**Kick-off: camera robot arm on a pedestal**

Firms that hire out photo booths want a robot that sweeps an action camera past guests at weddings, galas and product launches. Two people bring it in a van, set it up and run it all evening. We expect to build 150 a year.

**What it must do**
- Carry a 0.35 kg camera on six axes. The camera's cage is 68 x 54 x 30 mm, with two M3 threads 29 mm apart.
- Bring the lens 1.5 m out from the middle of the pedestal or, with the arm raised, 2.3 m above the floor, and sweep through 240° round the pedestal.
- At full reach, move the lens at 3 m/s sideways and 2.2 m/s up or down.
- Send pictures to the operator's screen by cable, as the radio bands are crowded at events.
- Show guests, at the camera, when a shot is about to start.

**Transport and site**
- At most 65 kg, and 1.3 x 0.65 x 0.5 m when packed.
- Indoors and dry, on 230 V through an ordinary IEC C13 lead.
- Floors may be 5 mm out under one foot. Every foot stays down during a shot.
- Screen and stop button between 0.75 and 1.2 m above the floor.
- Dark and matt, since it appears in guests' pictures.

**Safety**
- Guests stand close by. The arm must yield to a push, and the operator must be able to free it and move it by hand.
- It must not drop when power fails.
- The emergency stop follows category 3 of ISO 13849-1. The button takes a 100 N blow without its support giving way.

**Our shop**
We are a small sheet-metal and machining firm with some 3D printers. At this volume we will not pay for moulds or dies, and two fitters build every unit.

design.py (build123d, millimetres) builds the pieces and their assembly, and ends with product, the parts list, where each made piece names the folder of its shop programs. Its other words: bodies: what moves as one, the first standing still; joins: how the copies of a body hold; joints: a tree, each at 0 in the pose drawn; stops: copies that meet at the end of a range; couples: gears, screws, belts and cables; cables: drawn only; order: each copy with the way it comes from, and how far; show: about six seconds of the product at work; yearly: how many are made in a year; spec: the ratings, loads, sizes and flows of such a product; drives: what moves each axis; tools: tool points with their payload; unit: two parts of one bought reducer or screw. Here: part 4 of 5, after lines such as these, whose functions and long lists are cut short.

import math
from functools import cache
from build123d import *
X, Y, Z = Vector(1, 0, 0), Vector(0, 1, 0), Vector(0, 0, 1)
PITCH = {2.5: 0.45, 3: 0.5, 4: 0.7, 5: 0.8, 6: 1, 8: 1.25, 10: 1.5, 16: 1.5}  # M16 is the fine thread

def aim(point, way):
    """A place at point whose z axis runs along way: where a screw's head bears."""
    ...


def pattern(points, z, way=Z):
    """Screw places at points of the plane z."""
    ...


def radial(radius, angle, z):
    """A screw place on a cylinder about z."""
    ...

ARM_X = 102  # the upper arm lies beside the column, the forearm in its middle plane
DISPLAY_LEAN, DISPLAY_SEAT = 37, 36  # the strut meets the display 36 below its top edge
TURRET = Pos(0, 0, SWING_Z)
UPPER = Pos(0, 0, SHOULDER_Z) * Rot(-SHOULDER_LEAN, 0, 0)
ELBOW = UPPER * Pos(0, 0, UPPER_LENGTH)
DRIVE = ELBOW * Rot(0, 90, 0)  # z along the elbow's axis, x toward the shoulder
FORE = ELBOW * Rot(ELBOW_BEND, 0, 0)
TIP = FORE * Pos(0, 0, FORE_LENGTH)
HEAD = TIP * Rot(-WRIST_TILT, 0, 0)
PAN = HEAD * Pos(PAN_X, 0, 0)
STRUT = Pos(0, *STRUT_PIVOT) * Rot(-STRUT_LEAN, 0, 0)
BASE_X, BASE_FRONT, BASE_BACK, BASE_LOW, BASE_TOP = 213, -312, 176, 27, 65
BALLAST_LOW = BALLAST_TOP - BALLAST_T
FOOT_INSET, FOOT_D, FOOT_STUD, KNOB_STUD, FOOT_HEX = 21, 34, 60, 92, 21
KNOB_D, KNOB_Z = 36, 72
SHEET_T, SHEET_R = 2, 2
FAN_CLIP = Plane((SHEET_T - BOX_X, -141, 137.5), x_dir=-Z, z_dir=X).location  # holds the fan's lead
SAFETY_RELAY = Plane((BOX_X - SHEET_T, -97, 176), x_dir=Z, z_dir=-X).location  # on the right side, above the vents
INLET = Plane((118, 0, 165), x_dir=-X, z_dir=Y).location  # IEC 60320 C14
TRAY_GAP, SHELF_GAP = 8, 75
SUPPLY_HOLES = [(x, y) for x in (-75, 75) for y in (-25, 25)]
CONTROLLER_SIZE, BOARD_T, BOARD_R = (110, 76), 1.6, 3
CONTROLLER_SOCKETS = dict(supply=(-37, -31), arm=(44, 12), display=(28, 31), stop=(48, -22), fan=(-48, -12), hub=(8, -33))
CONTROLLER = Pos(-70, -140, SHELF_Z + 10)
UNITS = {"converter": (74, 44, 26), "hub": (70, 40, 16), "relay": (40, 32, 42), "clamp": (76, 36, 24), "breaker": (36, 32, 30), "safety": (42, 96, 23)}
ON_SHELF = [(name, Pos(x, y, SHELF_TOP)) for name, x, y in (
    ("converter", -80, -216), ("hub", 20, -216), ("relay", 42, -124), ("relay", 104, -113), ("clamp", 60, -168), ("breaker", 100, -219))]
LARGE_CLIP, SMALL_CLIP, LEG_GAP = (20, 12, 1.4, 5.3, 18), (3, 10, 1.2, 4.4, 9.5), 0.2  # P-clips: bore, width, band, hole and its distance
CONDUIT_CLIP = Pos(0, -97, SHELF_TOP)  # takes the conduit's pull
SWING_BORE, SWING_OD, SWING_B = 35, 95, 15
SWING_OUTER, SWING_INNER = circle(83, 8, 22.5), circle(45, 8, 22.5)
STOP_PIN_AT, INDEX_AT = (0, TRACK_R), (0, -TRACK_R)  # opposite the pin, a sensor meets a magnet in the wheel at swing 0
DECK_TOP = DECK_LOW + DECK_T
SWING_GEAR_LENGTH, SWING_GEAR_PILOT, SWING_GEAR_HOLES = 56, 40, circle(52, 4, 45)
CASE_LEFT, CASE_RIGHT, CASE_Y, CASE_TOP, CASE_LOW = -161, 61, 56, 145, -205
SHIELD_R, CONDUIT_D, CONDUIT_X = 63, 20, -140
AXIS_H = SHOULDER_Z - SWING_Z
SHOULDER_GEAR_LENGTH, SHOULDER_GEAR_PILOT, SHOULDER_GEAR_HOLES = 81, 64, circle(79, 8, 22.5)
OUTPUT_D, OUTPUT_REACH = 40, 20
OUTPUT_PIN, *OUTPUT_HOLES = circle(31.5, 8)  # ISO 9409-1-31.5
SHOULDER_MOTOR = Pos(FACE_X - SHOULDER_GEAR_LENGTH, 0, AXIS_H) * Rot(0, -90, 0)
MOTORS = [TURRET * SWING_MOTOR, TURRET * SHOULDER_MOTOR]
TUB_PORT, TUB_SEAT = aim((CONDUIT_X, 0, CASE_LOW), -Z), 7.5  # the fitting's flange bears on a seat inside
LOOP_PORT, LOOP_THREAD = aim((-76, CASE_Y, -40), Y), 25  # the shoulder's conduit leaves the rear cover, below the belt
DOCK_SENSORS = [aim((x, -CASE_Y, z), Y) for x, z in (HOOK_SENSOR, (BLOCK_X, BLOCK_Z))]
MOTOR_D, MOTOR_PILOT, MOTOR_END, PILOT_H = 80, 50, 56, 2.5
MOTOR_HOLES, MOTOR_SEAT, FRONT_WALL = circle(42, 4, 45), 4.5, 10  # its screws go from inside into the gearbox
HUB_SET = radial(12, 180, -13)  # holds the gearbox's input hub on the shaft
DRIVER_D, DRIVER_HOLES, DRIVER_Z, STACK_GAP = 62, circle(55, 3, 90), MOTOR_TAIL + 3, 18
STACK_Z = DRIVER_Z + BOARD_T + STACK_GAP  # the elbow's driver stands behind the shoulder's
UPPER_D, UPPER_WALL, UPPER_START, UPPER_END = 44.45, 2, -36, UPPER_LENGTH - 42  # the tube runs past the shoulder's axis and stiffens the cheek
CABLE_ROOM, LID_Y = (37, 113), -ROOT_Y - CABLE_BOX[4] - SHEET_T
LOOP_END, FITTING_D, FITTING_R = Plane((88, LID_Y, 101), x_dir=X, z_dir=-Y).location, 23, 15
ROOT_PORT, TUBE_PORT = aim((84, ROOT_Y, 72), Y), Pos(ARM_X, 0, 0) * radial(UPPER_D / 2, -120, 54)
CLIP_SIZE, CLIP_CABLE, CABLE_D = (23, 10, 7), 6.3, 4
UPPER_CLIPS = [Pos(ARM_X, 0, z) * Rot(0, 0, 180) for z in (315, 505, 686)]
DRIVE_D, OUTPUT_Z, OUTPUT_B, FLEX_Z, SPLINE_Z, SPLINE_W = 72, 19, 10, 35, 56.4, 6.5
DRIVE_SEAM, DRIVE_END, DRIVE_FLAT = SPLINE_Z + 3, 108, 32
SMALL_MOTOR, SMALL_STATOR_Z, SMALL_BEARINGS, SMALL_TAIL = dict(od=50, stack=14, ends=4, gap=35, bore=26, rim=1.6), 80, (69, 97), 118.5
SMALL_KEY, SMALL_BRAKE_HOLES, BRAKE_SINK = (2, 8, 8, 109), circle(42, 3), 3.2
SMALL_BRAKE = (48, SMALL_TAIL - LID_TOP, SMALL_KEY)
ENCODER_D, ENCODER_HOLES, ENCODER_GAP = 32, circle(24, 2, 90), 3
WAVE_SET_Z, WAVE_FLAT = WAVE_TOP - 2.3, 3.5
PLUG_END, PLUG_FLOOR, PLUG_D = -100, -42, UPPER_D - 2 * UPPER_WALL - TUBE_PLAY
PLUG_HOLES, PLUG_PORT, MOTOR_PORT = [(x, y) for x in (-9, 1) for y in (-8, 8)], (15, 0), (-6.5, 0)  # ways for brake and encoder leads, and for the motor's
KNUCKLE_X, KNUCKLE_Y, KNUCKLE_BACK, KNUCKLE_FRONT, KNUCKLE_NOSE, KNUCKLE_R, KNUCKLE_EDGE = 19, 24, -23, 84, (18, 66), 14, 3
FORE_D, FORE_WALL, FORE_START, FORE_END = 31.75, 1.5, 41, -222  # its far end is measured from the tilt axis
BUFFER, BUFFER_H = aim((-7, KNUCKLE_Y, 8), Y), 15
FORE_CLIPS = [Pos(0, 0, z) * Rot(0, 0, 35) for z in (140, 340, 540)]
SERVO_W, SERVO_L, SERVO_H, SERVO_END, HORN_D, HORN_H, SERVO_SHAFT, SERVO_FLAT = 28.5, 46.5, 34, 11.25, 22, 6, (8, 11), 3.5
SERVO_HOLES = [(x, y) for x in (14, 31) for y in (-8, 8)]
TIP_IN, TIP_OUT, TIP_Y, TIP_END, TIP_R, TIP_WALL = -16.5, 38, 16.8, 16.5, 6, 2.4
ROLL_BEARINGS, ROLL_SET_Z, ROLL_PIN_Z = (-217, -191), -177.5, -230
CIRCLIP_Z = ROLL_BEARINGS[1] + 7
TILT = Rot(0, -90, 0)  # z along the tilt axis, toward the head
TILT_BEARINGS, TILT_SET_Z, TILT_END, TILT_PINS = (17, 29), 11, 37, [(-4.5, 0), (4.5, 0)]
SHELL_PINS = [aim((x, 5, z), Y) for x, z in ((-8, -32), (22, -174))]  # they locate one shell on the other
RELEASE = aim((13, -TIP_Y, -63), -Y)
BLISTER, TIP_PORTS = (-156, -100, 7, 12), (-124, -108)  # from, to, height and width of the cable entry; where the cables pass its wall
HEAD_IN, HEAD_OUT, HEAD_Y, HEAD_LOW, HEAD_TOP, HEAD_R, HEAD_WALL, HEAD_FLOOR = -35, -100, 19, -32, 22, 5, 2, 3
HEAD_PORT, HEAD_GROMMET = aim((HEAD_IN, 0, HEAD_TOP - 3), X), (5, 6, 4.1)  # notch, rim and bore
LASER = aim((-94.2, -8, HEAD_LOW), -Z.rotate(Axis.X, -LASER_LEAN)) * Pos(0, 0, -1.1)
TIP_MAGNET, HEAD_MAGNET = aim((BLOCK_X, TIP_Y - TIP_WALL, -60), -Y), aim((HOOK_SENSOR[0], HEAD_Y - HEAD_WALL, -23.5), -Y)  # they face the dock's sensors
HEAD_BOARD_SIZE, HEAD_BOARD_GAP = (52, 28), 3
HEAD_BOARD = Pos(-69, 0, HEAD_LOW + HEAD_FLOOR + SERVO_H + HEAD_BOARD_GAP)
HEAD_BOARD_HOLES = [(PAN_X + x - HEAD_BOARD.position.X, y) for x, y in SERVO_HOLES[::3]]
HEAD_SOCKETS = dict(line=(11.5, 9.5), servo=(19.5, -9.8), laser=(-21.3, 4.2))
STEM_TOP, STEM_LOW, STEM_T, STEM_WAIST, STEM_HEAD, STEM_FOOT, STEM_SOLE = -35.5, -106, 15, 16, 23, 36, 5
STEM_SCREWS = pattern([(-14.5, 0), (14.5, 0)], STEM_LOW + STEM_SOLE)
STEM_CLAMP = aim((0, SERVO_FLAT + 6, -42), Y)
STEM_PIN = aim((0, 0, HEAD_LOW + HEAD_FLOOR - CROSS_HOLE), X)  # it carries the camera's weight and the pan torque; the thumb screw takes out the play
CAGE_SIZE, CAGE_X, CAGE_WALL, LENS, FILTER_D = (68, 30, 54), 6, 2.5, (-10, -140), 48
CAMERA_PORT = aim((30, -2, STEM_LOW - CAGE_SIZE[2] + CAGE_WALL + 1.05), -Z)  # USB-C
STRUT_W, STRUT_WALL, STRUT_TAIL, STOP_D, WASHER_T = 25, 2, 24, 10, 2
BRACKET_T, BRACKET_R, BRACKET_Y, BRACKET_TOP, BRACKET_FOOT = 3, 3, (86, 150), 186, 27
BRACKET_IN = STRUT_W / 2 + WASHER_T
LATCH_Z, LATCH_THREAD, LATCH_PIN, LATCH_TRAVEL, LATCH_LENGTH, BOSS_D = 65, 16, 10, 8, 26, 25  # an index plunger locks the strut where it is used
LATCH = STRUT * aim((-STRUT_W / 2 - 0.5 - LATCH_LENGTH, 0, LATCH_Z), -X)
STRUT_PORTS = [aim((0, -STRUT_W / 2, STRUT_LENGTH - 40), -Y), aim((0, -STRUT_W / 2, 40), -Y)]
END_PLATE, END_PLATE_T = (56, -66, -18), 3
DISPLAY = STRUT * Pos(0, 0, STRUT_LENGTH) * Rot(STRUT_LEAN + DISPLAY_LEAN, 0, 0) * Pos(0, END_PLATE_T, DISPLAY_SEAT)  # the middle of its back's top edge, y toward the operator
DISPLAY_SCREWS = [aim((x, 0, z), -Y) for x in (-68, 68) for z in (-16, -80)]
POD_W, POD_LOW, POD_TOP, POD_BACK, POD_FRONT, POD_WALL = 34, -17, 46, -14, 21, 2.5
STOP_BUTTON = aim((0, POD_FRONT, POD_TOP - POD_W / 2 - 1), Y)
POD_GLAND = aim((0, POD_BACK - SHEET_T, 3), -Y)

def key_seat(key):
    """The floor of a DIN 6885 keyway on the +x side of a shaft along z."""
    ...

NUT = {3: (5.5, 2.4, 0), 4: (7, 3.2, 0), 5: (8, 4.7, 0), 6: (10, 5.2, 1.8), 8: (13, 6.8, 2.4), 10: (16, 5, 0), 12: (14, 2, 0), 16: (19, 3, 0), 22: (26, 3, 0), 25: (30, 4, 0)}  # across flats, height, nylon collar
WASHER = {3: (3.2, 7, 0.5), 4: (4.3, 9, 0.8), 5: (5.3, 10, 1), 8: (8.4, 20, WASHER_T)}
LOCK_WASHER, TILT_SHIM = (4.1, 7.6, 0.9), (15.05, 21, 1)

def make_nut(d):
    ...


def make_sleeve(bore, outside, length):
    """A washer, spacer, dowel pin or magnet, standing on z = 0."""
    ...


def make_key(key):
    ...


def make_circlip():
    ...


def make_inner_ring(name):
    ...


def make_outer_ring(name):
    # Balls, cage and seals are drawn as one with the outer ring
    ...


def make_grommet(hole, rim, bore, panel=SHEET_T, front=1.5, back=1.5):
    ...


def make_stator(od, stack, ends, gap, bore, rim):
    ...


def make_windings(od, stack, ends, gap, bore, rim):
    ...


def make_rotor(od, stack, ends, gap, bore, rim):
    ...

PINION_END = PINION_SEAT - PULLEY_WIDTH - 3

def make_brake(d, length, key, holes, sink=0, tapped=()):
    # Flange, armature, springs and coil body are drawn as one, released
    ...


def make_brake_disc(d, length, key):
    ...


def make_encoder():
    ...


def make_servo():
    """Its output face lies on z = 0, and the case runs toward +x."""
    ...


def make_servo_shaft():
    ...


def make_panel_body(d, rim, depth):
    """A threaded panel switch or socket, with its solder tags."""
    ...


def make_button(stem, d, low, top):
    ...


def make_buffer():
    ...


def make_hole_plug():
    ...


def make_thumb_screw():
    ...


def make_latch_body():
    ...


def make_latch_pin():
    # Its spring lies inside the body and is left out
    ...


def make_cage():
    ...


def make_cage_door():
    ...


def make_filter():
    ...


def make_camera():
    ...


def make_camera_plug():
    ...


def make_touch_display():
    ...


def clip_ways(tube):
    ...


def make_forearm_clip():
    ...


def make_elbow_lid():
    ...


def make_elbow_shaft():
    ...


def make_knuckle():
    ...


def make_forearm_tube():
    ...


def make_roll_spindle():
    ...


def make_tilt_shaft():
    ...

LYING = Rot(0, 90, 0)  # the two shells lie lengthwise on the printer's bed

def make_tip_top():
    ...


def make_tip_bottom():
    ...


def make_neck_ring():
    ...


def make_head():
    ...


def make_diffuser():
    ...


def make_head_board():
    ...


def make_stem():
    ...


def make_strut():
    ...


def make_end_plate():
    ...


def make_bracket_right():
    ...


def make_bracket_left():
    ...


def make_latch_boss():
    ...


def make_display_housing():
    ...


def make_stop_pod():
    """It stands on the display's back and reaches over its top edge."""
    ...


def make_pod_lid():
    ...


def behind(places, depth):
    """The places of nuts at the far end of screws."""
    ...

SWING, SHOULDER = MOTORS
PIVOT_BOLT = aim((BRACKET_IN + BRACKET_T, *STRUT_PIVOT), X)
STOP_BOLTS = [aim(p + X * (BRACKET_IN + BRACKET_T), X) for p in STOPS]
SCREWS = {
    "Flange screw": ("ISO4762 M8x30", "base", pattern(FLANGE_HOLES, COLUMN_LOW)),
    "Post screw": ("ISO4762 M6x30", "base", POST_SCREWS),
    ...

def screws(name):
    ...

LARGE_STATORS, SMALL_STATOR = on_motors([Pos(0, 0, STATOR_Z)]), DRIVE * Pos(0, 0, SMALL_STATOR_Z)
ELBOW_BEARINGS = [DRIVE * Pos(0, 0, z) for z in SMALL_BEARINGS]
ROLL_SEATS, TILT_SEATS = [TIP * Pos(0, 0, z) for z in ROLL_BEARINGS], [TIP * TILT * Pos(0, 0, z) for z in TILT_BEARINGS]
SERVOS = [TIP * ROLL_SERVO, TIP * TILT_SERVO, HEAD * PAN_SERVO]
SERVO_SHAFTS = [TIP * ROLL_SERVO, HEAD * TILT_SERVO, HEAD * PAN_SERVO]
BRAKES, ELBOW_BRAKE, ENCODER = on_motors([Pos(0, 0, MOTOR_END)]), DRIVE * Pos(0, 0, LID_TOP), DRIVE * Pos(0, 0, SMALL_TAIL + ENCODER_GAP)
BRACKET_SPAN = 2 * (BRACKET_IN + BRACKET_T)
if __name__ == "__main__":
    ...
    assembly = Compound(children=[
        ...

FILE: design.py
        DRIVE * make_elbow_lid(),  # Elbow lid-1
        DRIVE * key_seat(SMALL_KEY) * make_key(SMALL_KEY),  # Elbow brake key-1
        ELBOW_BRAKE * make_brake(*SMALL_BRAKE, SMALL_BRAKE_HOLES, BRAKE_SINK, ENCODER_HOLES),  # Elbow brake-1
        ELBOW_BRAKE * make_brake_disc(*SMALL_BRAKE),  # Elbow brake disc-1
        *[ENCODER * place * make_sleeve(2.7, 5, ENCODER_GAP) for place in pattern(ENCODER_HOLES, -ENCODER_GAP)],  # Encoder spacer
        ENCODER * make_encoder(),  # Elbow encoder-1
        DRIVE * make_elbow_shaft(),  # Elbow shaft-1
        SMALL_STATOR * make_stator(**SMALL_MOTOR),  # Small stator-1
        SMALL_STATOR * make_windings(**SMALL_MOTOR),  # Small windings-1
        SMALL_STATOR * make_rotor(**SMALL_MOTOR),  # Small rotor-1
        *[place * make_inner_ring("698") for place in ELBOW_BEARINGS],  # Rotor bearing inner
        *[place * make_outer_ring("698") for place in ELBOW_BEARINGS],  # Rotor bearing outer
        FORE * make_knuckle(),  # Knuckle-1
        FORE * aim((-KNUCKLE_X, 0, 0), X) * make_hole_plug(),  # Knuckle plug-1
        FORE * BUFFER * make_buffer(),  # Buffer-1

        FORE * make_forearm_tube(),  # Forearm tube-1
        *[FORE * clip * make_forearm_clip() for clip in FORE_CLIPS],  # Forearm clip
        TIP * make_roll_spindle(),  # Roll spindle-1
        TIP * aim((-15, 0, ROLL_PIN_Z), X) * make_sleeve(1.8, 3, 30),  # Spindle pin-1
        TIP * Pos(0, 0, CIRCLIP_Z) * make_circlip(),  # Circlip-1
        *[place * make_inner_ring("6804") for place in ROLL_SEATS],  # Roll bearing inner
        *[place * make_outer_ring("6804") for place in ROLL_SEATS],  # Roll bearing outer
        *[place * make_inner_ring("6802") for place in TILT_SEATS],  # Tilt bearing inner
        *[place * make_outer_ring("6802") for place in TILT_SEATS],  # Tilt bearing outer
        *[place * make_servo() for place in SERVOS],  # Wrist servo
        *[place * make_servo_shaft() for place in SERVO_SHAFTS],  # Servo shaft
        TIP * LYING.inverse() * make_tip_top(),  # Tip top-1
        TIP * LYING.inverse() * make_tip_bottom(),  # Tip bottom-1
        *[TIP * place * Pos(0, 0, -10) * make_sleeve(0, 3, 10) for place in SHELL_PINS],  # Shell dowel
        TIP * RELEASE * make_panel_body(12, 15, 14),  # Release switch-1
        TIP * RELEASE * make_button(8, 13, 3, 5),  # Release button-1
        TIP * behind([RELEASE], TIP_WALL)[0] * make_nut(12),  # Release nut-1
        HEAD * TILT * make_tilt_shaft(),  # Tilt shaft-1
        *[HEAD * TILT * place * make_sleeve(0, 2.5, 8) for place in pattern(TILT_PINS, TILT_END - 5.2)],  # Head pin
        HEAD * TILT * make_neck_ring(),  # Neck ring-1
        HEAD * TILT * Pos(0, 0, -HEAD_IN - TILT_SHIM[2]) * make_sleeve(*TILT_SHIM),  # Tilt shim-1
        *[place * make_sleeve(0, 10, 2) for place in (TIP * TIP_MAGNET, HEAD * HEAD_MAGNET)],  # Dock magnet
        HEAD * HEAD_PORT * make_grommet(*HEAD_GROMMET, HEAD_WALL, 0.8, 0.8),  # Head grommet-1
        HEAD * make_head(),  # Head-1
        HEAD * make_diffuser(),  # Diffuser-1
        HEAD * HEAD_BOARD * make_head_board(),  # Head board-1
        *[HEAD * HEAD_BOARD * place * make_sleeve(2.7, 5, HEAD_BOARD_GAP) for place in pattern(HEAD_BOARD_HOLES, -HEAD_BOARD_GAP)],  # Head board spacer
        HEAD * LASER * Pos(0, 0, -18) * make_sleeve(0, 6, 18),  # Marking laser-1
        PAN * make_stem(),  # Stem-1
        PAN * STEM_PIN * Pos(0, 0, -10) * make_sleeve(1.8, 3, 20),  # Stem pin-1
        PAN * STEM_CLAMP * make_thumb_screw(),  # Thumb screw-1
        PAN * make_cage(),  # Cage-1
        PAN * make_cage_door(),  # Cage door-1
        PAN * make_filter(),  # Filter-1
        PAN * make_camera(),  # Camera-1
        PAN * make_camera_plug(),  # Camera plug-1
        Pos() * make_bracket_right(),  # Bracket right-1
        Pos() * make_bracket_left(),  # Bracket left-1
        LATCH * make_latch_boss(),  # Latch boss-1
        LATCH * make_latch_body(),  # Latch body-1
        LATCH * make_latch_pin(),  # Latch pin-1
        *[PIVOT_BOLT * Pos(0, 0, -z) * make_sleeve(*WASHER[8]) for z in (BRACKET_T + WASHER_T, BRACKET_SPAN - BRACKET_T)],  # Friction washer
        behind([PIVOT_BOLT], BRACKET_SPAN)[0] * make_nut(8),  # Pivot nut-1
        *[place * make_sleeve(6.4, STOP_D, 2 * BRACKET_IN) for place in behind(STOP_BOLTS, BRACKET_T)],  # Stop sleeve
        *[place * make_nut(6) for place in behind(STOP_BOLTS, BRACKET_SPAN)],  # Stop nut
        STRUT * make_strut(),  # Strut-1
        *[STRUT * port * make_grommet(14, 18, 10) for port in STRUT_PORTS],  # Strut grommet
        DISPLAY * make_end_plate(),  # End plate-1
        DISPLAY * make_display_housing(),  # Display housing-1
        DISPLAY * aim((0, SHEET_T, -DISPLAY_SEAT), -Y) * make_sleeve(13, 15.8, SHEET_T + END_PLATE_T),  # Display bush-1
        DISPLAY * make_touch_display(),  # Touch display-1
        DISPLAY * make_stop_pod(),  # Stop pod-1
        DISPLAY * make_pod_lid(),  # Pod lid-1
        DISPLAY * POD_GLAND * make_grommet(8, 12, 5.5, front=3),  # Pod grommet-1
        DISPLAY * STOP_BUTTON * make_panel_body(16, 21, 22),  # Stop switch-1
        DISPLAY * STOP_BUTTON * make_button(12, 22, 4, 18),  # Stop button-1
        DISPLAY * behind([STOP_BUTTON], POD_WALL)[0] * make_nut(16),  # Stop switch nut-1
        *screws("Flange screw"),  # Flange screw
        *screws("Post screw"),  # Post screw
        *screws("Panel screw"),  # Panel screw
        *screws("Lid screw"),  # Lid screw
        *screws("Fan screw"),  # Fan screw
        *screws("Inlet screw"),  # Inlet screw
        *screws("Supply screw"),  # Supply screw
        *screws("Earth screw"),  # Earth screw
        *screws("Shelf screw"),  # Shelf screw
        *screws("Unit screw"),  # Unit screw
        *screws("Safety relay screw"),  # Safety relay screw
        *screws("Conduit clip screw"),  # Conduit clip screw
        *screws("Fan clip screw"),  # Fan clip screw
        *screws("Controller screw"),  # Controller screw
        *screws("Catch screw"),  # Catch screw
        *screws("Bracket screw"),  # Bracket screw
        *screws("Pivot bolt"),  # Pivot bolt
        *screws("Stop bolt"),  # Stop bolt
        *screws("Wheel screw"),  # Wheel screw
        *screws("Deck screw"),  # Deck screw
        *screws("Face plate screw"),  # Face plate screw
        *screws("Mount screw"),  # Mount screw
        *screws("Swing gearbox screw"),  # Swing gearbox screw
        *screws("Shoulder gearbox screw"),  # Shoulder gearbox screw
        *screws("Pinion screw"),  # Pinion screw
        *screws("Motor screw"),  # Motor screw
        *screws("Swing hub screw"),  # Swing hub screw
        *screws("Shoulder hub screw"),  # Shoulder hub screw
        *screws("Motor cap screw"),  # Motor cap screw
        *screws("Brake screw"),  # Brake screw
        *screws("Swing driver screw"),  # Swing driver screw
        *screws("Shoulder driver screw"),  # Shoulder driver screw
        *screws("Cover screw"),  # Cover screw
        *screws("Cover tapping screw"),  # Cover tapping screw
        *screws("End screw"),  # End screw
        *screws("Dock screw"),  # Dock screw
        *screws("Output screw"),  # Output screw
        *screws("Cheek screw"),  # Cheek screw
        *screws("Pinch screw"),  # Pinch screw
        *screws("Saddle screw"),  # Saddle screw
        *screws("Root cover screw"),  # Root cover screw
        *screws("Cable lid screw"),  # Cable lid screw
        *screws("Upper clip screw"),  # Upper clip screw
        *screws("Neck screw"),  # Neck screw
        *screws("Barrel screw"),  # Barrel screw
        *screws("Grease plug"),  # Grease plug
        *screws("Plug screw"),  # Plug screw
        *screws("Retainer screw"),  # Retainer screw
        *screws("Spline screw"),  # Spline screw
        *screws("Elbow housing screw"),  # Elbow housing screw
        *screws("Elbow lid screw"),  # Elbow lid screw
        *screws("Elbow brake screw"),  # Elbow brake screw
        *screws("Encoder screw"),  # Encoder screw
        *screws("Wave set screw"),  # Wave set screw
        *screws("Wave end screw"),  # Wave end screw
        *screws("Flexspline screw"),  # Flexspline screw
        *screws("Knuckle screw"),  # Knuckle screw
        *screws("Cross screw"),  # Cross screw
        *screws("Forearm clip screw"),  # Forearm clip screw
        *screws("Roll set screw"),  # Roll set screw
        *screws("Tip screw"),  # Tip screw
        *screws("Roll servo screw"),  # Roll servo screw
        *screws("Tilt servo screw"),  # Tilt servo screw
        *screws("Tilt set screw"),  # Tilt set screw
        *screws("Head screw"),  # Head screw
        *screws("Pan servo screw"),  # Pan servo screw
        *screws("Head board screw"),  # Head board screw
        *screws("Diffuser screw"),  # Diffuser screw
        *screws("Cage screw"),  # Cage screw
        *screws("Plate screw"),  # Plate screw
        *screws("Display screw"),  # Display screw
        *screws("Pod screw"),  # Pod screw
        *screws("Pod lid screw"),  # Pod lid screw
    ])


# ================================================================ the product
def copies(name, count=None, first=1):
    return [f"{name}-{k}" for k in range(first, first + (count or len(SCREWS[name][2])))]


def one(*names, k=1):
    return [f"{name}-{k}" for name in names]


def spot(frame, *point):
    return [round(v, 3) for v in (frame * Pos(*point)).position]


def heading(frame, way):
    return [round(v, 6) for v in (frame * Pos(way)).position - frame.position]


WORLD = Pos()
STEEL, SHEET, BAR, ASA = "mild steel S235", "aluminium 5052-H32", "aluminium 6061-T6", "ASA"
POWDER, ANODISED, PRINTED = "#17181a paint", "#26272a anodised", "#202123 plastic"
MADE = {
    (STEEL, POWDER): ["Base pan", "Ballast", "Bracket right", "Bracket left", "Latch boss", "Strut", "End plate"],
    (SHEET, POWDER): ["Box front", "Box right", "Box left", "Service cover", "Box back right", "Box back left", "Box lid", "Front cover", "Rear cover", "End cover", "Side cover",
                      "Cable lid", "Display housing", "Pod lid"],
    (SHEET, "aluminium"): ["Tray", "Shelf", "Driver carrier", "End strap"],
    (BAR, POWDER): ["Column flange", "Column", "Column cap"],
    (BAR, ANODISED): ["Root cheek", "Upper tube", "Knuckle", "Forearm tube", "Neck ring", "Head", "Stem", "Bearing retainer", "Gear housing"],
    (BAR, "aluminium"): ["Box post", "Swing wheel", "Centring ring", "Swing hub", "Deck", "Face plate", "Swing mount", "Mount spacer", "Motor housing", "Motor cap", "Tube clamp", "Elbow plug", "Elbow hub",
                         "Elbow motor housing", "Elbow lid", "Roll spindle", "Tilt shaft"],
    ("stainless steel 303", "stainless steel"): ["Motor shaft", "Elbow shaft"],
    (ASA, PRINTED): ["Catch", "Corner cap", "Tub", "Collar", "Dock hook", "Dock block", "Root cover", "Root saddle", "Upper clip", "Elbow shell front", "Elbow shell rear",
                     "Forearm clip", "Tip top", "Tip bottom", "Stop pod"],
    ("resin", "white plastic"): ["Diffuser"],
    ("FR4", "green plastic"): ["Controller board", "Head board"],
}


def bought(name, finish=None, material=None, grams=None, threads=None):
    words = {"bought": name, "finish": finish, "material": material, "grams": grams, "threads": threads}
    return {word: value for word, value in words.items() if value}


def threads(places, d, depth, start=0, male=False, pitch=None):
    return [{"male": male, "d": d, "pitch": pitch or PITCH[d], "from": spot(p, 0, 0, -start), "to": spot(p, 0, 0, -start - depth)} for p in places]


def stud(d, top, low, pitch=None):
    return threads([Pos(0, 0, top)], d, top - low, male=True, pitch=pitch)


def socket(d, top, low, pitch=None):
    return threads([Pos(0, 0, top)], d, top - low, pitch=pitch)


LARGE = "frameless torque motor 70 x 18, bore 40, 1.25 N m, Hall sensors"
SMALL = "frameless torque motor 50 x 14, bore 26, 0.42 N m, Hall sensors"
WAVE = "strain wave reducer, cup component set 17, 50 to 1, 16 N m, boss bore 10 with 6 holes for M5"
SWING_GEAR = "planetary gearbox 60, 5 to 1, 25 N m, keyed shaft 14"
SHOULDER_GEAR = "planetary gearbox 64, 50 to 1, 60 N m, flange output ISO 9409-1-31.5 on taper roller bearings"
SWING_BEARING, ELBOW_BEARING = "bolted crossed roller bearing 35 x 95 x 15, static 22.3 kN", "crossed roller bearing 30 x 55 x 10, sealed"
BRAKE_NAME, FAN_NAME = "thin spring-applied brake for robot joints, 1.3 N m, 24 V 7 W, bore 10, 56 x 14.5", "axial fan 80 x 80 x 25, 24 V, 64 m3/h"
SMALL_BRAKE_NAME = "thin spring-applied brake for robot joints, 0.6 N m, 24 V 6 W, bore 8, 48 x 14"
PLUNGER = "index plunger M16x1.5, pin 10, travel 8, no rest position, blackened"
SERVO = "brushless smart servo actuator 24 V, 1.5 N m rated, 4.5 N m stall, RS-485, absolute encoder, D-shaft 8 with cross hole"
RELEASE_NAME, STOP_NAME = "panel push button 12 mm, momentary, 24 V, red", "emergency stop button 16 mm, two opening contacts, 24 V 3 A"
HALL, NYLON_SPACER = "Hall proximity sensor 6 x 12, 3 mT, 24 V", "round spacer M2.5 x 3, bore 2.7, outside 5, nylon"
CAGE = "aluminium cage for an action camera, with door and 45 mm filter"
BLACK, RUBBER, RED, GREEN = "black plastic", "black rubber", "#d8202c plastic", "green plastic"
MOTOR_THREADS = threads(pattern(MOTOR_HOLES, -PILOT_H), 4, 8)
BOUGHT = {
    "Front foot": bought("levelling foot M10 x 39, pad 34, steel, black, rubber sole", "blackened steel", STEEL, 110, stud(10, FOOT_STUD, FOOT_HEX)),
    "Rear foot": bought("levelling foot M10 x 71, pad 34, steel, black, rubber sole", "blackened steel", STEEL, 128, stud(10, KNOB_STUD, FOOT_HEX)),
    "Foot nut": bought("ISO4035 M10"),
    "Star knob": bought("star knob 36, tapped M10", BLACK, "PA6", 18, socket(10, 20, 0)),
    "Clinch nut": bought("CLINCH M4"),
    "Lid washer": bought("large washer ISO7093 M4, 12 x 1, black", "blackened steel", STEEL, 0.8),
    "Fan frame": bought(FAN_NAME, BLACK, "PBT-GF30", 50),
    "Fan rotor": bought(FAN_NAME, BLACK, "PBT-GF30", 30),
    "Fan nut": bought("ISO4032 M4"),
    "Fan clip": bought("nylon P-clip 3 mm, 10 wide, M4, black", BLACK, "PA6", 0.5),
    "Fan clip nut": bought("ISO4032 M4"),
    "Mains inlet": bought("IEC appliance inlet with switch and fuse, C14, 10 A, screwed", BLACK, "PA6", 28),
    "Inlet nut": bought("ISO4032 M3"),
    "Phone socket": bought("USB panel socket M22, 5 V", BLACK, "PA6", 14, stud(22, 0, -9, 1)),
    "Socket nut": bought("panel nut M22 x 1", BLACK, "PA6", 2, socket(22, NUT[22][1], 0, 1)),
    "Box grommet": bought("rubber grommet, hole 14, bore 10", RUBBER, "rubber", 1),
    "Tray standoff": bought("male-female hexagon standoff M4 x 8 + 10, steel", "zinc steel", STEEL, 3, stud(4, 0, -10) + socket(4, TRAY_GAP, TRAY_GAP - 7)),
    "Shelf standoff": bought("male-female hexagon standoff M4 x 75 + 8, steel", "zinc steel", STEEL, 25, stud(4, 0, -8) + socket(4, SHELF_GAP, SHELF_GAP - 7)),
    "Power supply": bought("enclosed power supply 48 V 600 W, 12.5 A, 225 x 124 x 41", "aluminium", SHEET, 980, threads(pattern(SUPPLY_HOLES, 0, -Z), 4, 5)),
    "Earth terminal": bought("ring terminal M4 for the earth wire, 1.5 mm2", "zinc steel", "copper", 1),
    "Earth washer": bought("spring lock washer M4, DIN 127 B, 4.1 x 7.6 x 0.9", "zinc steel", "spring steel", 0.2),
    "Earth nut": bought("ISO4032 M4"),
    "Converter": bought("DC-DC converter 48 V to 24 V, 8 A, 190 W", "aluminium", BAR, 150),
    "USB hub": bought("USB 3 hub, four ports, 24 V 10 W", BLACK, "ABS", 70),
    "Stop relay": bought("DC contactor with mirror contact, coil 24 V, 48 V 25 A", "grey plastic", "PA6", 85),
    "Breaker": bought("electronic circuit breaker 48 V, two channels, 10 A and 4 A", "grey plastic", "PA6", 45),
    "Safety relay": bought("two-channel emergency stop relay 24 V, category 3, cross-fault detection, monitored reset, feedback loop, contacts delayed 0.5 s", "yellow plastic", "PA6", 130),
    "Safety relay nut": bought("ISO4032 M4"),
    "Conduit clip": bought("nylon P-clip 20 mm, 12 wide, M5, black", BLACK, "PA6", 1.9),
    "Conduit clip nut": bought("ISO4032 M5"),
    "Braking clamp": bought("regenerative braking clamp 52 V with resistor 100 W and inrush limiter", "aluminium", BAR, 120),
    "Board standoff": bought("STANDOFF M3x10"),
    "Board relay": bought("forcibly guided relay for circuit boards, coil 24 V, 8 A, 29 x 12.5 x 25", "grey plastic", "PA6", 18),
    "Port grommet": bought("rubber grommet, hole 36, bore 32", RUBBER, "rubber", 6),
    "Swing bearing outer": bought(SWING_BEARING, "steel", "bearing steel 100Cr6", 340),
    "Swing bearing inner": bought(SWING_BEARING, "steel", "bearing steel 100Cr6", 280, threads(pattern(SWING_INNER, SWING_B), 4, SWING_B)),
    "Swing belt": bought("timing belt HTD 5M, 25 wide, endless, 440 long, 88 teeth", RUBBER, "rubber", 42),
    "Face plate dowel": bought("ISO2338 4x20"),
    "Stop pin": bought("hardened dowel pin 8 m6 x 24, steel, ISO 8734", "ground steel", "hardened steel, 60 HRC", 9.5),
    "Index magnet": bought("MAGNET 6x2.5"),
    "Index sensor": bought(HALL, BLACK, "PA6", 2),
    "Mount washer": bought("ISO7089 M5"),
    "Swing gearbox": bought(SWING_GEAR, "steel", "steel C45", 520, threads(pattern(SWING_GEAR_HOLES, -SWING_GEAR_LENGTH, -Z), 5, 10) + MOTOR_THREADS),
    "Swing gearbox input": bought(SWING_GEAR, "steel", "steel C45", 80, threads([HUB_SET], 4, 5)),
    "Swing gearbox output": bought(SWING_GEAR, "steel", "steel C45", 260, socket(5, PINION_END + 14, PINION_END + 0.3)),
    "Pinion key": bought("parallel key DIN6885 A 5 x 5 x 22, steel C45", "steel", "steel C45", 4),
    "Swing pinion": bought("timing pulley HTD 5M, 20 teeth, for a 25 mm belt, bore 14 with keyway", "aluminium", BAR, 42),
    "Pinion washer": bought("large washer 5.3 x 20 x 1.5, steel", "zinc steel", STEEL, 3),
    "Shoulder gearbox": bought(SHOULDER_GEAR, "steel", "steel C45", 900, threads(pattern(SHOULDER_GEAR_HOLES, -SHOULDER_GEAR_LENGTH, -Z), 4, 7) + MOTOR_THREADS),
    "Shoulder gearbox input": bought(SHOULDER_GEAR, "steel", "steel C45", 80, threads([HUB_SET], 4, 5)),
    "Shoulder gearbox output": bought(SHOULDER_GEAR, "steel", "steel C45", 500, threads(pattern(OUTPUT_HOLES, -SHOULDER_GEAR_LENGTH - OUTPUT_REACH, -Z), 5, 11)),
    "Motor key": bought("parallel key DIN6885 A 5 x 5 x 20, steel C45", "steel", "steel C45", 4),
    "Large stator": bought(LARGE, "steel", "laminated silicon steel", 161),
    "Large windings": bought(LARGE, "copper", "copper", 110),
    "Large rotor": bought(LARGE, "steel", STEEL, 113),
    "Small stator": bought(SMALL, "steel", "laminated silicon steel", 69),
    "Small windings": bought(SMALL, "copper", "copper", 43),
    "Small rotor": bought(SMALL, "steel", STEEL, 49),
    **{f"{name} bearing {ring}": bought(f"BEARING {size}") for ring in ("inner", "outer")
       for name, size in (("Front", 6002), ("Rear", 6001), ("Rotor", 698), ("Roll", 6804), ("Tilt", 6802))},
    "Encoder magnet": bought("encoder disc magnet 6 x 2.5, magnetised across its diameter, neodymium", "nickel", "neodymium", 0.5),
    "Servo driver": bought("brushless servo driver 48 V, 20 A peak, 4 W loss, CAN, brake output, 14-bit magnetic encoder and a port for a second one", "green plastic", "FR4", 24),
    "Long spacer": bought("aluminium round spacer M3 x 18, plain, outside 6", "aluminium", BAR, 1),
    "Driver washer": bought("ISO7089 M3"),
    "Driver spacer": bought("aluminium round spacer M3 x 5, plain, outside 6", "aluminium", BAR, 0.3),
    "Brake key": bought("parallel key DIN6885 A 3 x 3 x 10, steel C45", "steel", "steel C45", 0.7),
    "Brake": bought(BRAKE_NAME, "zinc steel", STEEL, 180),
    "Brake disc": bought(BRAKE_NAME, "dark grey paint", STEEL, 25),
    "Elbow brake key": bought("parallel key DIN6885 A 2 x 2 x 8, steel C45", "steel", "steel C45", 0.3),
    "Elbow brake": bought(SMALL_BRAKE_NAME, "zinc steel", STEEL, 120, threads(pattern(ENCODER_HOLES, SMALL_BRAKE[1]), 2.5, 5)),
    "Elbow brake disc": bought(SMALL_BRAKE_NAME, "dark grey paint", STEEL, 16),
    "Elbow encoder": bought("magnetic encoder board 32, 14 bit, 5 V, RS-422", "green plastic", "FR4", 3),
    "Encoder spacer": bought(NYLON_SPACER, "white plastic", "PA6", 0.1),
    "Dock sensor": bought(HALL, BLACK, "PA6", 2),
    "Loop connector": bought("straight fitting M25 x 1.5 for 20 mm corrugated conduit, with strain relief", BLACK, "PA6", 10, stud(LOOP_THREAD, 0, -8, 1.5)),
    "Connector nut": bought("lock nut M25 x 1.5 for a cable gland", BLACK, "PA6", 2, socket(LOOP_THREAD, NUT[LOOP_THREAD][1], 0, 1.5)),
    "Tub connector": bought("flanged fitting for 20 mm corrugated conduit, with strain relief", BLACK, "PA6", 3),
    "Arm connector": bought("elbow fitting for 20 mm corrugated conduit, with strain relief", BLACK, "PA6", 10),
    "Tube dowel": bought("ISO2338 5x20"),
    "Output dowel": bought("ISO2338 5x12"),
    "Clamp dowel": bought("ISO2338 4x16"),
    "Plug dowel": bought("ISO2338 4x10"),
    "Elbow bearing outer": bought(ELBOW_BEARING, "steel", "bearing steel 100Cr6", 65),
    "Elbow bearing inner": bought(ELBOW_BEARING, "steel", "bearing steel 100Cr6", 55),
    "Circular spline": bought(WAVE, "steel", "alloy steel 42CrMo4", 75),
    "Flexspline": bought(WAVE, "steel", "alloy steel 42CrMo4", 30),
    "Wave generator": bought(WAVE, "steel", "alloy steel 42CrMo4", 45, threads([radial(9.4, 0, WAVE_SET_Z - SPLINE_Z)], 3, 5.4)),
    "Wave washer": bought("ISO7089 M4"),
    "Wave spacer": bought("steel spacer ring 8.1 x 11 x 1.5", "steel", STEEL, 0.5),
    "Plug bush": bought("nylon cable bush 8 x 10, bore 6.6", BLACK, "PA6", 0.2),
    "Motor bush": bought("nylon cable bush 6 x 16, bore 4.6", BLACK, "PA6", 0.2),
    "Tube bush": bought("nylon cable bush 12 x 4, bore 10", BLACK, "PA6", 0.2),
    "Display bush": bought("nylon cable bush 16 x 5, bore 13", BLACK, "PA6", 0.4),
    "Knuckle plug": bought("soft ribbed hole plug 31, black", BLACK, "TPE", 3),
    "Buffer": bought("rubber buffer 12 x 15 with stud M4 x 6", RUBBER, "rubber", 3, stud(4, 0, -6)),
    "Spindle pin": bought("slotted spring pin ISO 8752 3 x 30, heavy duty", "steel", "spring steel", 1),
    "Stem pin": bought("slotted spring pin ISO 8752 3 x 20, heavy duty", "steel", "spring steel", 0.7),
    "Shell dowel": bought("ISO2338 3x10"),
    "Circlip": {**bought("shaft circlip DIN 471 20 x 1.2, groove 19 x 1.3", "blackened steel", "spring steel", 1), "flexible": True},
    "Wrist servo": bought(SERVO, BLACK, BAR, 88, threads(pattern(SERVO_HOLES, 0) + pattern(SERVO_HOLES, -SERVO_H, -Z), 2.5, 6)),
    "Servo shaft": bought(SERVO, "steel", "steel C45", 12),
    "Release switch": bought(RELEASE_NAME, BLACK, "PA6", 3, stud(12, 0, -9, 0.75)),
    "Release button": bought(RELEASE_NAME, RED, "PA6", 1),
    "Release nut": bought("panel nut M12 x 0.75", "zinc steel", STEEL, 1, socket(12, NUT[12][1], 0, 0.75)),
    "Tilt shim": bought("shim ring 15 x 21 x 1, steel, DIN 988", "steel", STEEL, 1),
    "Dock magnet": bought("MAGNET 10x2"),
    "Head grommet": bought("rubber grommet, hole 5, bore 4", RUBBER, "rubber", 0.1),
    "Head pin": bought("ISO2338 2.5x8"),
    "Head board spacer": bought(NYLON_SPACER, "white plastic", "PA6", 0.1),
    "Marking laser": bought("laser module 6 x 18, 650 nm, 1 mW, 5 V", "brass", "brass C360", 3),
    "Thumb screw": bought("knurled thumb screw M4 x 6, black, with nylon locking patch", "blackened steel", STEEL, 5, stud(4, 0, -6)),
    "Cage": bought(CAGE, ANODISED, BAR, 72, threads(STEM_SCREWS, 3, CAGE_WALL + 1, STEM_SOLE)),
    "Cage door": bought(CAGE, ANODISED, BAR, 14),
    "Filter": bought(CAGE, "#3a3d42 plastic", "glass", 10),
    "Camera": bought("action camera 4K, USB 5 V", "#2c2d30 plastic", "PC", 125),
    "Camera plug": bought("USB-C plug of an active optical USB 3 lead with 5 V cores", BLACK, "PVC", 3),
    "Latch body": bought(PLUNGER, "blackened steel", STEEL, 38, stud(LATCH_THREAD, -1, -LATCH_LENGTH)),
    "Latch pin": bought(PLUNGER, BLACK, "PA6", 38),
    "Friction washer": bought("fibre friction washer 8.4 x 20 x 2", BLACK, "phenolic laminate", 1),
    "Pivot nut": bought("ISO7040 M8", "blackened steel"),
    "Stop sleeve": bought("steel spacer sleeve 6.4 x 10 x 29, black", "blackened steel", STEEL, 10),
    "Stop nut": bought("ISO7040 M6", "blackened steel"),
    "Strut grommet": bought("rubber grommet, hole 14, bore 10", RUBBER, "rubber", 1),
    "Touch display": bought("7 inch touch display with computer, 24 V 10 W", BLACK, "PC", 380, threads(DISPLAY_SCREWS, 3, 8, SHEET_T)),
    "Pod grommet": bought("rubber grommet, hole 8, bore 5.5", RUBBER, "rubber", 1),
    "Stop switch": bought(STOP_NAME, BLACK, "PA6", 12, stud(16, 0, -9, 1)),
    "Stop button": bought(STOP_NAME, RED, "PA6", 5),
    "Stop switch nut": bought("panel nut M16 x 1", BLACK, "PA6", 1, socket(16, NUT[16][1], 0, 1)),
}


def rotor_parts(k, gearbox):
    return one("Motor shaft", "Motor key", "Large rotor", "Front bearing inner", "Rear bearing inner", "Encoder magnet", "Brake key", "Brake disc", k=k) + one(f"{gearbox} gearbox input")


def both(*names):
    return one(*names) + one(*names, k=2)


LINKS = {
    "base": [],
    "fan": one("Fan rotor"),
    "strut": one("Strut", "End plate", "Display housing", "Display bush", "Touch display", "Stop pod", "Pod lid", "Pod grommet", "Stop switch", "Stop switch nut")
    + both("Strut grommet") + copies("Clinch nut", 6, 17),
    "latch": one("Latch pin"),
    "turret": one("Swing bearing inner", "Swing hub", "Swing belt", "Deck", "Stop pin", "Index sensor", "Face plate", "Swing mount", "Swing gearbox", "Shoulder gearbox", "Front cover", "Rear cover",
                  "End cover", "Side cover", "Corner cap", "Tub", "Collar", "Dock hook", "Dock block", "Loop connector", "Connector nut", "Tub connector")
    + both("Face plate dowel", "Motor housing", "Motor cap", "Large stator", "Large windings", "Front bearing outer", "Rear bearing outer", "Brake", "Driver carrier", "Dock sensor", "End strap")
    + copies("Mount spacer", 4) + copies("Mount washer", 4) + copies("Servo driver", 3) + copies("Long spacer", 3) + copies("Driver washer", 3) + copies("Driver spacer", 6),
    "pinion": one("Swing gearbox output", "Pinion key", "Swing pinion", "Pinion washer"),
    "swing rotor": rotor_parts(1, "Swing"),
    "shoulder rotor": rotor_parts(2, "Shoulder"),
    "upper arm": one("Shoulder gearbox output", "Root cheek", "Output dowel", "Tube dowel", "Root cover", "Cable lid", "Root saddle", "Arm connector", "Upper tube", "Tube bush", "Elbow plug",
                     "Elbow shell front", "Elbow shell rear", "Gear housing", "Bearing retainer", "Elbow bearing outer", "Circular spline", "Elbow motor housing", "Elbow lid", "Plug bush",
                     "Motor bush", "Small stator", "Small windings", "Elbow brake", "Elbow encoder")
    + both("Plug dowel", "Rotor bearing outer", "Encoder spacer") + copies("Tube clamp", 3) + copies("Clamp dowel", 6) + copies("Upper clip", 3),
    "elbow rotor": one("Elbow shaft", "Small rotor", "Wave generator", "Wave washer", "Wave spacer", "Elbow brake key", "Elbow brake disc") + both("Rotor bearing inner") + ["Encoder magnet-3"],
    "forearm": one("Elbow bearing inner", "Elbow hub", "Flexspline", "Knuckle", "Knuckle plug", "Buffer", "Forearm tube", "Roll spindle", "Spindle pin", "Circlip", "Servo shaft")
    + both("Roll bearing inner") + copies("Forearm clip", 3),
    "tip": one("Tip top", "Tip bottom", "Neck ring", "Dock magnet", "Release switch", "Release nut") + both("Wrist servo", "Roll bearing outer", "Tilt bearing outer", "Shell dowel"),
    "head": one("Tilt shaft", "Tilt shim", "Head", "Head grommet", "Diffuser", "Head board", "Marking laser") + both("Tilt bearing inner", "Head pin", "Head board spacer") + ["Servo shaft-2", "Wrist servo-3", "Dock magnet-2"],
    "camera": one("Stem", "Stem pin", "Thumb screw", "Cage", "Cage door", "Filter", "Camera", "Camera plug") + ["Servo shaft-3"],
    "left foot": one("Rear foot", "Star knob"),
    "right foot": one("Rear foot", "Star knob", k=2),
    "stop button": one("Stop button"),
    "release button": one("Release button"),
}


def joined(how, *pairs):
    return [[a, b, how] for a, b in pairs]


def each(how, names, host):
    return [[name, host, how] for name in names]


JOINS = (
    joined("weld", ("Column flange-1", "Column-1"), ("End plate-1", "Strut-1"), ("Latch boss-1", "Bracket left-1"))
    + joined("press", *zip(copies("Clinch nut", 22), ["Box front-1"] * 2 + one("Box left", "Box right") + ["Shelf-1"] * 12 + ["Display housing-1"] * 6))
    + each("press", copies("Board standoff", 4), "Shelf-1") + each("press", both("Face plate dowel"), "Face plate-1") + each("press", both("Head pin"), "Tilt shaft-1")
    + each("press", copies("Clamp dowel", 6) + one("Output dowel", "Tube dowel"), "Root cheek-1") + each("press", both("Plug dowel"), "Elbow plug-1")
    + joined("press", ("Stop pin-1", "Deck-1"), ("Spindle pin-1", "Roll spindle-1"), ("Stem pin-1", "Stem-1"), ("Knuckle plug-1", "Knuckle-1"), ("Camera plug-1", "Camera-1"))
    + [[f"{ring} bearing inner-{k}", f"Motor shaft-{k}", "press"] for ring in ("Front", "Rear") for k in (1, 2)]
    + each("press", both("Rotor bearing inner"), "Elbow shaft-1") + each("press", both("Roll bearing inner"), "Roll spindle-1") + each("press", both("Tilt bearing inner"), "Tilt shaft-1")
    + [[f"{a}-{k}", f"{b}-{k}", "glue"] for a, b in (("Large stator", "Motor housing"), ("Large rotor", "Motor shaft"), ("Encoder magnet", "Motor shaft")) for k in (1, 2)]
    + joined("glue", ("Column cap-1", "Column-1"), ("Small stator-1", "Elbow motor housing-1"), ("Small rotor-1", "Elbow shaft-1"), ("Encoder magnet-3", "Elbow shaft-1"), ("Elbow plug-1", "Upper tube-1"),
             ("Forearm tube-1", "Knuckle-1"), ("Roll spindle-1", "Forearm tube-1"), ("Marking laser-1", "Head-1"), ("Index magnet-1", "Swing wheel-1"), ("Index sensor-1", "Deck-1"),
             ("Dock magnet-1", "Tip top-1"), ("Dock magnet-2", "Head-1"), ("Dock sensor-1", "Dock hook-1"), ("Dock sensor-2", "Dock block-1"),
             ("Arm connector-1", "Cable lid-1"), ("Tub connector-1", "Tub-1"), ("Plug bush-1", "Elbow plug-1"), ("Motor bush-1", "Elbow plug-1"), ("Tube bush-1", "Upper tube-1"),
             ("Display bush-1", "Display housing-1"))
    + each("glue", one("Neck ring") + both("Roll bearing outer", "Shell dowel"), "Tip bottom-1") + each("glue", both("Tilt bearing outer"), "Neck ring-1")  # epoxy fills the printed seats
    + [[f"Front bearing outer-{k}", f"Motor housing-{k}", "glue"] for k in (1, 2)]  # the rear bearings float
    + joined("glue", *zip(both("Star knob"), both("Rear foot")))  # screwed on with thread locker
    + each("glue", both("Board relay"), "Controller board-1")  # soldered
    + each("clamp", copies("Tube clamp", 3), "Upper tube-1")
)


def hinge(name, on_link, moves, frame, way, limits=None, at=(0, 0, 0), **more):
    return {"name": name, "type": "hinge", "on": on_link, "moves": moves, "at": spot(frame, *at), "axis": heading(frame, way), **({"range": limits} if limits else {}), **more}


FOOT_TURNS = [360 * travel / PITCH[10] for travel in (BASE_TOP - KNOB_Z, BALLAST_LOW - FOOT_HEX)]  # from the knob on the pan to the hexagon under the ballast


def drive(joint, by, rated, peak, speed, **more):
    return {"joint": joint, "by": by, "rated": rated, "peak": peak, "speed": speed, **more}


def via(link, frame, *stations):
    """Stations of a cable, each a point and a heading in the frame."""
    return [[link, spot(frame, *s[:3]), heading(frame, Vector(*s[3:]).normalized())] for s in stations]


def laid(link, frame, d, *corners):
    """Stations of a cable that runs straight from corner to corner, and rounds each with a radius of three diameters."""
    points, radius = [Vector(*corner) for corner in corners], 3 * d
    ways = [(b - a).normalized() for a, b in zip(points, points[1:])]
    stations = [(*points[0], *ways[0])]
    for corner, before, after in zip(points[1:], ways, ways[1:]):
        half = math.radians(before.get_angle(after)) / 2
        tangent, apex = radius * math.tan(half), corner + (after - before).normalized() * radius * (1 / math.cos(half) - 1)
        stations += [(*corner - before * tangent, *before), *[(*apex, *before + after)] * (half > 0.4), (*corner + after * tangent, *after)]
    return via(link, frame, *stations, (*points[-1], *ways[-1]))


def cable(d, *stretches, finish=RUBBER):
    return {"d": d, "finish": finish, "through": [station for stretch in stretches for station in stretch]}


def within(conduit, *side):
    """Stations of a cable that lies untwisted in a conduit, and leaves it so far from its middle."""
    side, after, stations = Vector(side), Vector(conduit[-1][2]), []
    for link, point, way in reversed(conduit):
        axis = after.cross(Vector(way))
        if axis.length > 0.001:
            side = side.rotate(Axis((0, 0, 0), axis), after.get_angle(Vector(way)))
        after = Vector(way)
        stations.insert(0, [link, spot(WORLD, *Vector(point) + side), way])
    return stations


def up_the_column(d, side, lead, *corners):
    """From corners in the box, straight for the length lead into the column's conduit, and out of it in the tub."""
    inside = within(COLUMN_CONDUIT, *side, 0)
    mouth = Vector(inside[0][1])
    return laid("base", WORLD, d, *corners, mouth - Y * lead, mouth)[:-1] + inside


def from_tub(side):
    """The two corners with which a cable rises from the tub's fitting."""
    return [(CONDUIT_X + side[0], side[1], z) for z in (CASE_LOW + TUB_SEAT + 2, TUB_BEND)]


def round_the_loop(k, d, lead, *corners):
    """From corners in the housing, straight for the length lead into the shoulder's conduit, and through the root's lid in the place k."""
    inside = within(LOOP_CONDUIT, LID_ROW[k] - LOOP_END.position.X, 0, 0)
    mouth = Vector(inside[0][1]) - TURRET.position
    return laid("turret", TURRET, d, *corners, mouth - Y * lead, mouth)[:-1] + inside


def along_arm(k):
    """One of the two thin cables, from the root's box along both tubes and round the elbow."""
    (ux, uy), (fx, fy), s = clip_ways(UPPER_D)[k], clip_ways(FORE_D)[k], 4.4 * k
    x, z = LID_ROW[k], 74.5 - s
    return (laid("upper arm", UPPER, CABLE_D, (x, LID_Y - 1, 101), (x, -35, 101), (x - 2, -35, z), (76.4, -8, z), (76.4, 8, z), (86, 48, z), (104 - s, 48, 120), (105 - 1.4 * s, 38, 200))
            + [station for clip in UPPER_CLIPS for station in via("upper arm", UPPER * clip, (ux, uy, 0, 0, 0, 1))]
            + via("upper arm", ELBOW, (108 - 2.6 * s, 30, -104, 0.1, 0.5, 1), (124 - s, 45 + s / 2, -48, 0.5, 0.1, 1), (147, 2, -4 + s, 0.1, -1, 0))
            + via("forearm", ELBOW, (128, -54, -50 + s, -1, -0.3, -0.5))
            + via("forearm", FORE, (52, -30 - s / 2, 78 + s, -1, 0, 0.8))
            + [station for clip in FORE_CLIPS for station in via("forearm", FORE * clip, (fx, fy, 0, 0, 0, 1))])

def to_the_elbow(k):
    """The elbow's motor cable (0) or its signal cable (1), from their driver through the loop and the root's box into the upper tube."""
    x, s, beside = LID_ROW[2 + k], 4.4 * k, Vector(0.866, -0.5) * (4.4 * k - 2.2)
    outside, inside = ((TUBE_PORT * Pos(0, 0, z)).position + beside for z in (18, -UPPER_D / 2))
    return (round_the_loop(2 + k, CABLE_D, 30, (ELBOW_X, 11, AXIS_H + 21 - s), (ELBOW_X, 42 - s, AXIS_H + 21 - s), (ELBOW_X, 42 - s, TRUNK_Z),
                           (RISER_X, 8.4 - s, TRUNK_Z), (RISER_X, 8.4 - s, LOOP_PORT.position.Z))
            + laid("upper arm", UPPER, CABLE_D, (x, LID_Y - 1, 101), (x, -35, 101), (x, -35, 82), outside, inside, inside + Z * 200))


def terminal(kind, k, copy=0):
    """One of the four terminals of a unit on the shelf."""
    length, width, _ = UNITS[kind]
    return [place * Pos((k - 1.5) * length / 5, width / 2 - 4, 12) for name, place in ON_SHELF if name == kind][copy].position


def plug(name):
    """The top of a socket of the controller board."""
    return (CONTROLLER * Pos(*CONTROLLER_SOCKETS[name], BOARD_T + 5)).position


def lifted(point, z):
    return Vector(point.X, point.Y, z)


def wire(d, *corners, finish=RUBBER):
    return cable(d, laid("base", WORLD, d, *corners), finish=finish)


def jumper(d, a, b, z):
    """A wire that rises from one terminal to the height z, and comes down on another."""
    return wire(d, a, lifted(a, z), lifted(b, z), b)


def at_head_board(name, way):
    return via("head", HEAD * HEAD_BOARD, (*HEAD_SOCKETS[name], BOARD_T + 2, 0, 0, way))


SAFETY_TERMINALS = [(SAFETY_RELAY * Pos((k - 1.5) * UNITS["safety"][0] / 5, UNITS["safety"][1] / 2 - 4, 12)).position for k in range(4)]
CONDUIT_END = (CONDUIT_CLIP * Pos(0, -9, CONDUIT_D / 2 + LARGE_CLIP[2])).position
CONDUIT_COIL = [(x, y, 250 + 50 * k, y, -x, 32) for k, (x, y) in enumerate([(0, 40), (40, 0), (0, -40), (-40, 0), (0, 40), (40, 0)])]  # 200 mm of slack, of which the swing takes 135
COLUMN_CONDUIT = (via("base", WORLD, (*CONDUIT_END, 0, 1, 0), (0, -55, 165, -0.15, 1, 0.1), (-24, 4, 194, -0.2, 1, 0.9), *CONDUIT_COIL,
                      (10, -22, 556, -1, 0.1, 0.95), (-56, 0, 590, -1, 0.15, 0.3), (-95, 0, 620, -0.7, 0, 1))
                  + via("turret", TURRET, (CONDUIT_X + 7, 0, CASE_LOW - 58, -0.2, 0, 1)) + via("turret", TURRET * TUB_PORT, (0, 0, 2, 0, 0, -1), (0, 0, -TUB_SEAT, 0, 0, -1)))
LOOP_CONDUIT = (via("turret", TURRET * LOOP_PORT, (0, 0, 0, 0, 0, 1), (0, 0, 12, 0, 0, 1))
                + via("turret", WORLD, (-58, 109, 941, 1, 1, 0), (-14, 121, 940, 1, -0.3, 0), (58, 43, 936, 0.6, -1, 0), (88, -31, 992, 0.1, -0.55, 1), (88, -58, 1085, 0, 0.1, 1))
                + via("upper arm", UPPER * LOOP_END, (0, -FITTING_R - 14, FITTING_R, 0, 1, 0), (0, -FITTING_R - 1, FITTING_R, 0, 1, 0)))
RISER_X, TRUNK_Z, SOCKET_Z = -70.6, DECK_TOP + 6, DRIVER_Z + BOARD_T + 3.6  # between swing motor and shield; over the deck; on a driver
SHOULDER_X, ELBOW_X = (SHOULDER_MOTOR.position.X - SOCKET_Z - z for z in (0, STACK_Z - DRIVER_Z))
LID_ROW = (82.2, 85.7, 89.7, 93.7)  # camera lead, wrist cable, and the elbow's motor and signal cables, side by side in the root's lid
POWER_SIDE, BUS_SIDE, WRIST_SIDE, CAMERA_SIDE = (-5, 0), (2, -4), (3.5, 3.5), (-1, 5)  # their places in the tub's fitting
TUB_BEND, FAN_LEAD = -172, (FAN_CLIP * Pos(0, 0, SMALL_CLIP[0] / 2 + SMALL_CLIP[2])).position
# Rails: mains 120 to 240 V, 10 A fuse and switch in the inlet -> power supply. Its earth goes to studs on the back panel, the tray and the left side,
#   and on to the other panels through their masked screw seats; the arm carries 48 V at most.
#   48 V, 10 A: power supply -> breaker -> the two stop relays in series -> braking clamp and inrush limiter -> conduit, 1.5 mm2 -> the three servo drivers in a chain.
#   24 V, 8 A: power supply -> breaker, 4 A -> converter -> controller board, whose fuses feed: its own logic, fan and safety relay (1 A),
#     display and hub (2 A), the drivers' logic and sensors (1 A), and behind its relays K1 and K2, in series, the wrist (3 A) and the three brakes (1.5 A).
# Swing and shoulder motors and brakes: each on the servo driver at its tail, which reads the magnet on the shaft; CAN in the conduit.
# Elbow motor, brake and encoder: the third driver, behind the shoulder's, by a motor cable (0.75 mm2) and a signal cable through the loop and the upper tube.
# Roll, tilt and pan servos and head board: 24 V and RS-485 in the wrist cable (0.5 mm2). The head board drives the white and the red cue light, beeper and laser.
# Release switch: a core of its own in the wrist cable, to an input of the controller board. Fan: a switched output of that board.
# Index sensor and dock sensors: inputs of the shoulder's driver. The swing is homed on the index, shoulder and elbow in the dock.
# Stop button: each of its two opening contacts has a channel of the safety relay, which also watches the mirror contacts of the stop relays, K1 and K2, and must be reset from the display.
#   It warns the controller at once, which brings all axes to rest; 0.5 s later it drops both stop relays, K1 and K2, and the three brakes close. They also close without mains.
#   The controller holds the shoulder to 60 N m, its gearbox's rating. With the arm raised, shoulder and swing take at least 0.5 s to or from full speed, so that the feet stay down.
# Camera: one uncut active optical USB lead with 5 V cores, from the hub through both conduits. The hub's host is the display's computer; it also feeds the phone socket.
# Display: 24 V and CAN from the controller board, and USB from the hub, through the strut.
CABLES = [
    cable(CONDUIT_D, COLUMN_CONDUIT),
    cable(CONDUIT_D, LOOP_CONDUIT),
    cable(CABLE_D, up_the_column(CABLE_D, WRIST_SIDE, 46, plug("arm") - Y * 5, lifted(plug("arm") - Y * 5, 196), (-10, -166, 196)),
          round_the_loop(1, CABLE_D, 31, *from_tub(WRIST_SIDE), (-74, 25, TUB_BEND)), along_arm(1),
          via("tip", TIP, (18, -13, -284, 0.5, -0.4, 1), (78, -20, -200, -0.1, 1, 0.8), (TIP_OUT + 2.2, 0, BLISTER[0], 0, 0, 1), (TIP_OUT + 2.2, 0, -133, 0, 0, 1),
              (27, 0, -120, -1, 0, 0), (14, 0, -131, 0, 0, -1))),  # wrist cable
    cable(3, up_the_column(3, CAMERA_SIDE, 45, terminal("hub", 1), lifted(terminal("hub", 1), 182)),
          round_the_loop(0, 3, 26, *from_tub(CAMERA_SIDE), (-71, 30, TUB_BEND)), along_arm(0),
          via("tip", TIP, (16, -23, -277, 0.6, -0.4, 1), (70, -23, -205, 0.1, 0.9, 1), (32, 40, -189, -1, 0.5, -0.7), (-28, 14, -180, -0.2, -0.6, 1), (-42, -52, -100, 0.5, -0.3, 1)),
          via("camera", PAN, (8, 26, -99, -1, 0, -0.2), (-34, 26, -160, 0.2, -0.2, -1), (6, 6, -194, 1, -0.3, 0)), via("camera", PAN * CAMERA_PORT, (0, 0, 18, 0, 0, -1))),  # camera lead
    cable(CABLE_D, via("tip", TIP, (17, 2, -35.5, 0, 0, -1), (22, 4, -66, 0, 0, -1), (21, 0, -96, 0, 0, -1), (33, 0, TIP_PORTS[1], 1, 0, 0), (TIP_OUT + 5, 0, TIP_PORTS[1], 1, 0, 0),
                       (72, 9, -34, 0.1, 0.2, 1), (49, 18, 16, -1, 0.2, 0.4), (-5, 25, 5, -1, -0.2, 0)),
          via("head", HEAD * HEAD_PORT, (0, 0, 2, 0, 0, -1), (0, 0, -3, 0, 0, -1)), via("head", HEAD, (-46, 2, 21.5, -1, 0.5, 0.3), (-55, 7.5, 19.5, -0.7, 0.5, -1)), at_head_board("line", -1)),  # tilt servo to the head board
    cable(3, via("tip", TIP, (9, 0, -131, 0, 0, 1), (6, 4, -63, 0, 0, 1), (9, 0, -35, 0, 0, 1))),  # roll servo to tilt servo
    cable(3, via("tip", TIP * RELEASE, (0, 0, -18, 0, 0, -1)), via("tip", TIP, (13, 10, -75, 0, 0, -1), (17, 3, -131, 0, 0, -1))),
    *[cable(1.6, at_head_board("servo", 1), via("head", HEAD, (-45.3, y, 17, 1, 0, 0), (-41.1, y, 11, 0, 0, -1), (-44, y, 3.5, -1, 0, -1)))
      for y in (-10.6, -9)],  # head board to the pan servo: the supply's pair and the bus's
    *[cable(1.2, via("head", HEAD * LASER, (s, 0, -18, 0, 0, -1)), via("head", HEAD, (-96.2, 6 + s, 8, 0, 0, 1), (-92.5, 4.6 + s, 17, 1, 0, 0)), at_head_board("laser", -1), finish=colour)
      for s, colour in ((-0.7, RED), (0.7, BLACK))],
    cable(CABLE_D, to_the_elbow(0), via("upper arm", ELBOW * Pos(ARM_X, 0, 0), *[(*MOTOR_PORT, z, 0, 0, 1) for z in (PLUG_END, -23.4)])),  # the elbow's motor cable
    cable(CABLE_D, to_the_elbow(1), via("upper arm", ELBOW, (ARM_X + 11, 0, PLUG_END, 0, 0, 1), (ARM_X + 11, 0, -75, 0, 0, 1))),  # its signal cable, which forks to brake and encoder
    *[cable(2.5, via("upper arm", ELBOW, (ARM_X + 11, 0, -75, 0, 0, 1), (ARM_X + 12.8 + beside, 0, -53, 0.1, 0, 1), *[(ARM_X + PLUG_PORT[0] + beside, 0, z, 0, 0, 1) for z in (PLUG_FLOOR, -DRIVE_FLAT)], *end))
      for beside, end in ((-1.6, [(SMALL_TAIL - 4, 0, -24, 0, 0, 1)]), (1.6, [(SMALL_TAIL + 1.5, 0, z, 0, 0, 1) for z in (-24, -14.5)]))],
    *[cable(4, laid("turret", motor, 4, (11.3, 31, 40), (17.8, 48.9, 40), (17.8, 48.9, SOCKET_Z), (19, 11, SOCKET_Z))) for motor in MOTORS],  # motor leads
    *[cable(2.5, laid("turret", motor, 2.5, (0, -28, MOTOR_END + 9), (0, -38, MOTOR_END + 9), (0, -38, SOCKET_Z), (16, -5, SOCKET_Z))) for motor in MOTORS],  # brake leads
    cable(5, up_the_column(5, POWER_SIDE, 26, terminal("clamp", 0), lifted(terminal("clamp", 0), 192), (5, -158, 192)),
          via("turret", SWING, (-20.5, 0, SOCKET_Z + 2.4, 0, 0, -1))),  # 48 V to the swing's driver
    cable(6, up_the_column(6, BUS_SIDE, 62, plug("arm") + Y * 3, lifted(plug("arm") + Y * 3, 205), (-4, -180, 205)),
          laid("turret", TURRET, 6, *from_tub(BUS_SIDE), (RISER_X, -6, TUB_BEND), (RISER_X, -6, TRUNK_Z), (SHOULDER_X, 1, TRUNK_Z), (SHOULDER_X, 1, AXIS_H - 23))),  # CAN, logic and brake supply to the shoulder's
    cable(5, laid("turret", TURRET, 5, (-133, -9.5, -156), (-133, -9.5, TUB_BEND), (RISER_X, -12.5, TUB_BEND), (RISER_X, -12.5, TRUNK_Z), (ELBOW_X, -2.5, TRUNK_Z),
                  (ELBOW_X, -2.5, AXIS_H - 23))),  # all of them from the swing's driver to the elbow's
    *[cable(3, laid("turret", TURRET, 3, (ELBOW_X, y, AXIS_H - 23), (ELBOW_X, y, AXIS_H - 37), (SHOULDER_X, y, AXIS_H - 37), (SHOULDER_X, y, AXIS_H - 23)))
      for y in (6, 9.2)],  # and between the elbow's and the shoulder's
    *[cable(3, laid("turret", TURRET, 3, sensor.position, sensor.position + Y * 10, (SHOULDER_X, -46, z), (SHOULDER_X, -5, z))) for sensor, z in zip(DOCK_SENSORS, (AXIS_H + 17, AXIS_H - 18.5))],
    cable(3, laid("turret", TURRET, 3, (*INDEX_AT, DECK_TOP), (*INDEX_AT, DECK_TOP + 10), (-100, -36, DECK_TOP + 10), (SHOULDER_X, -36, AXIS_H - 15.5), (SHOULDER_X, -5, AXIS_H - 15.5))),
    *[cable(2.5, via("base", INLET, (x, -15, -32, 0, 0, -1)), via("base", WORLD, (122 - x / 2, -75, 115, 0, -1, -0.5), (112, y, 104, -0.3, -1, 0), (92.5, y - 12, 98, -1, 0, -0.3)), finish=colour)
      for x, y, colour in ((-7, -126, "brown plastic"), (7, -135.5, "blue plastic"))],
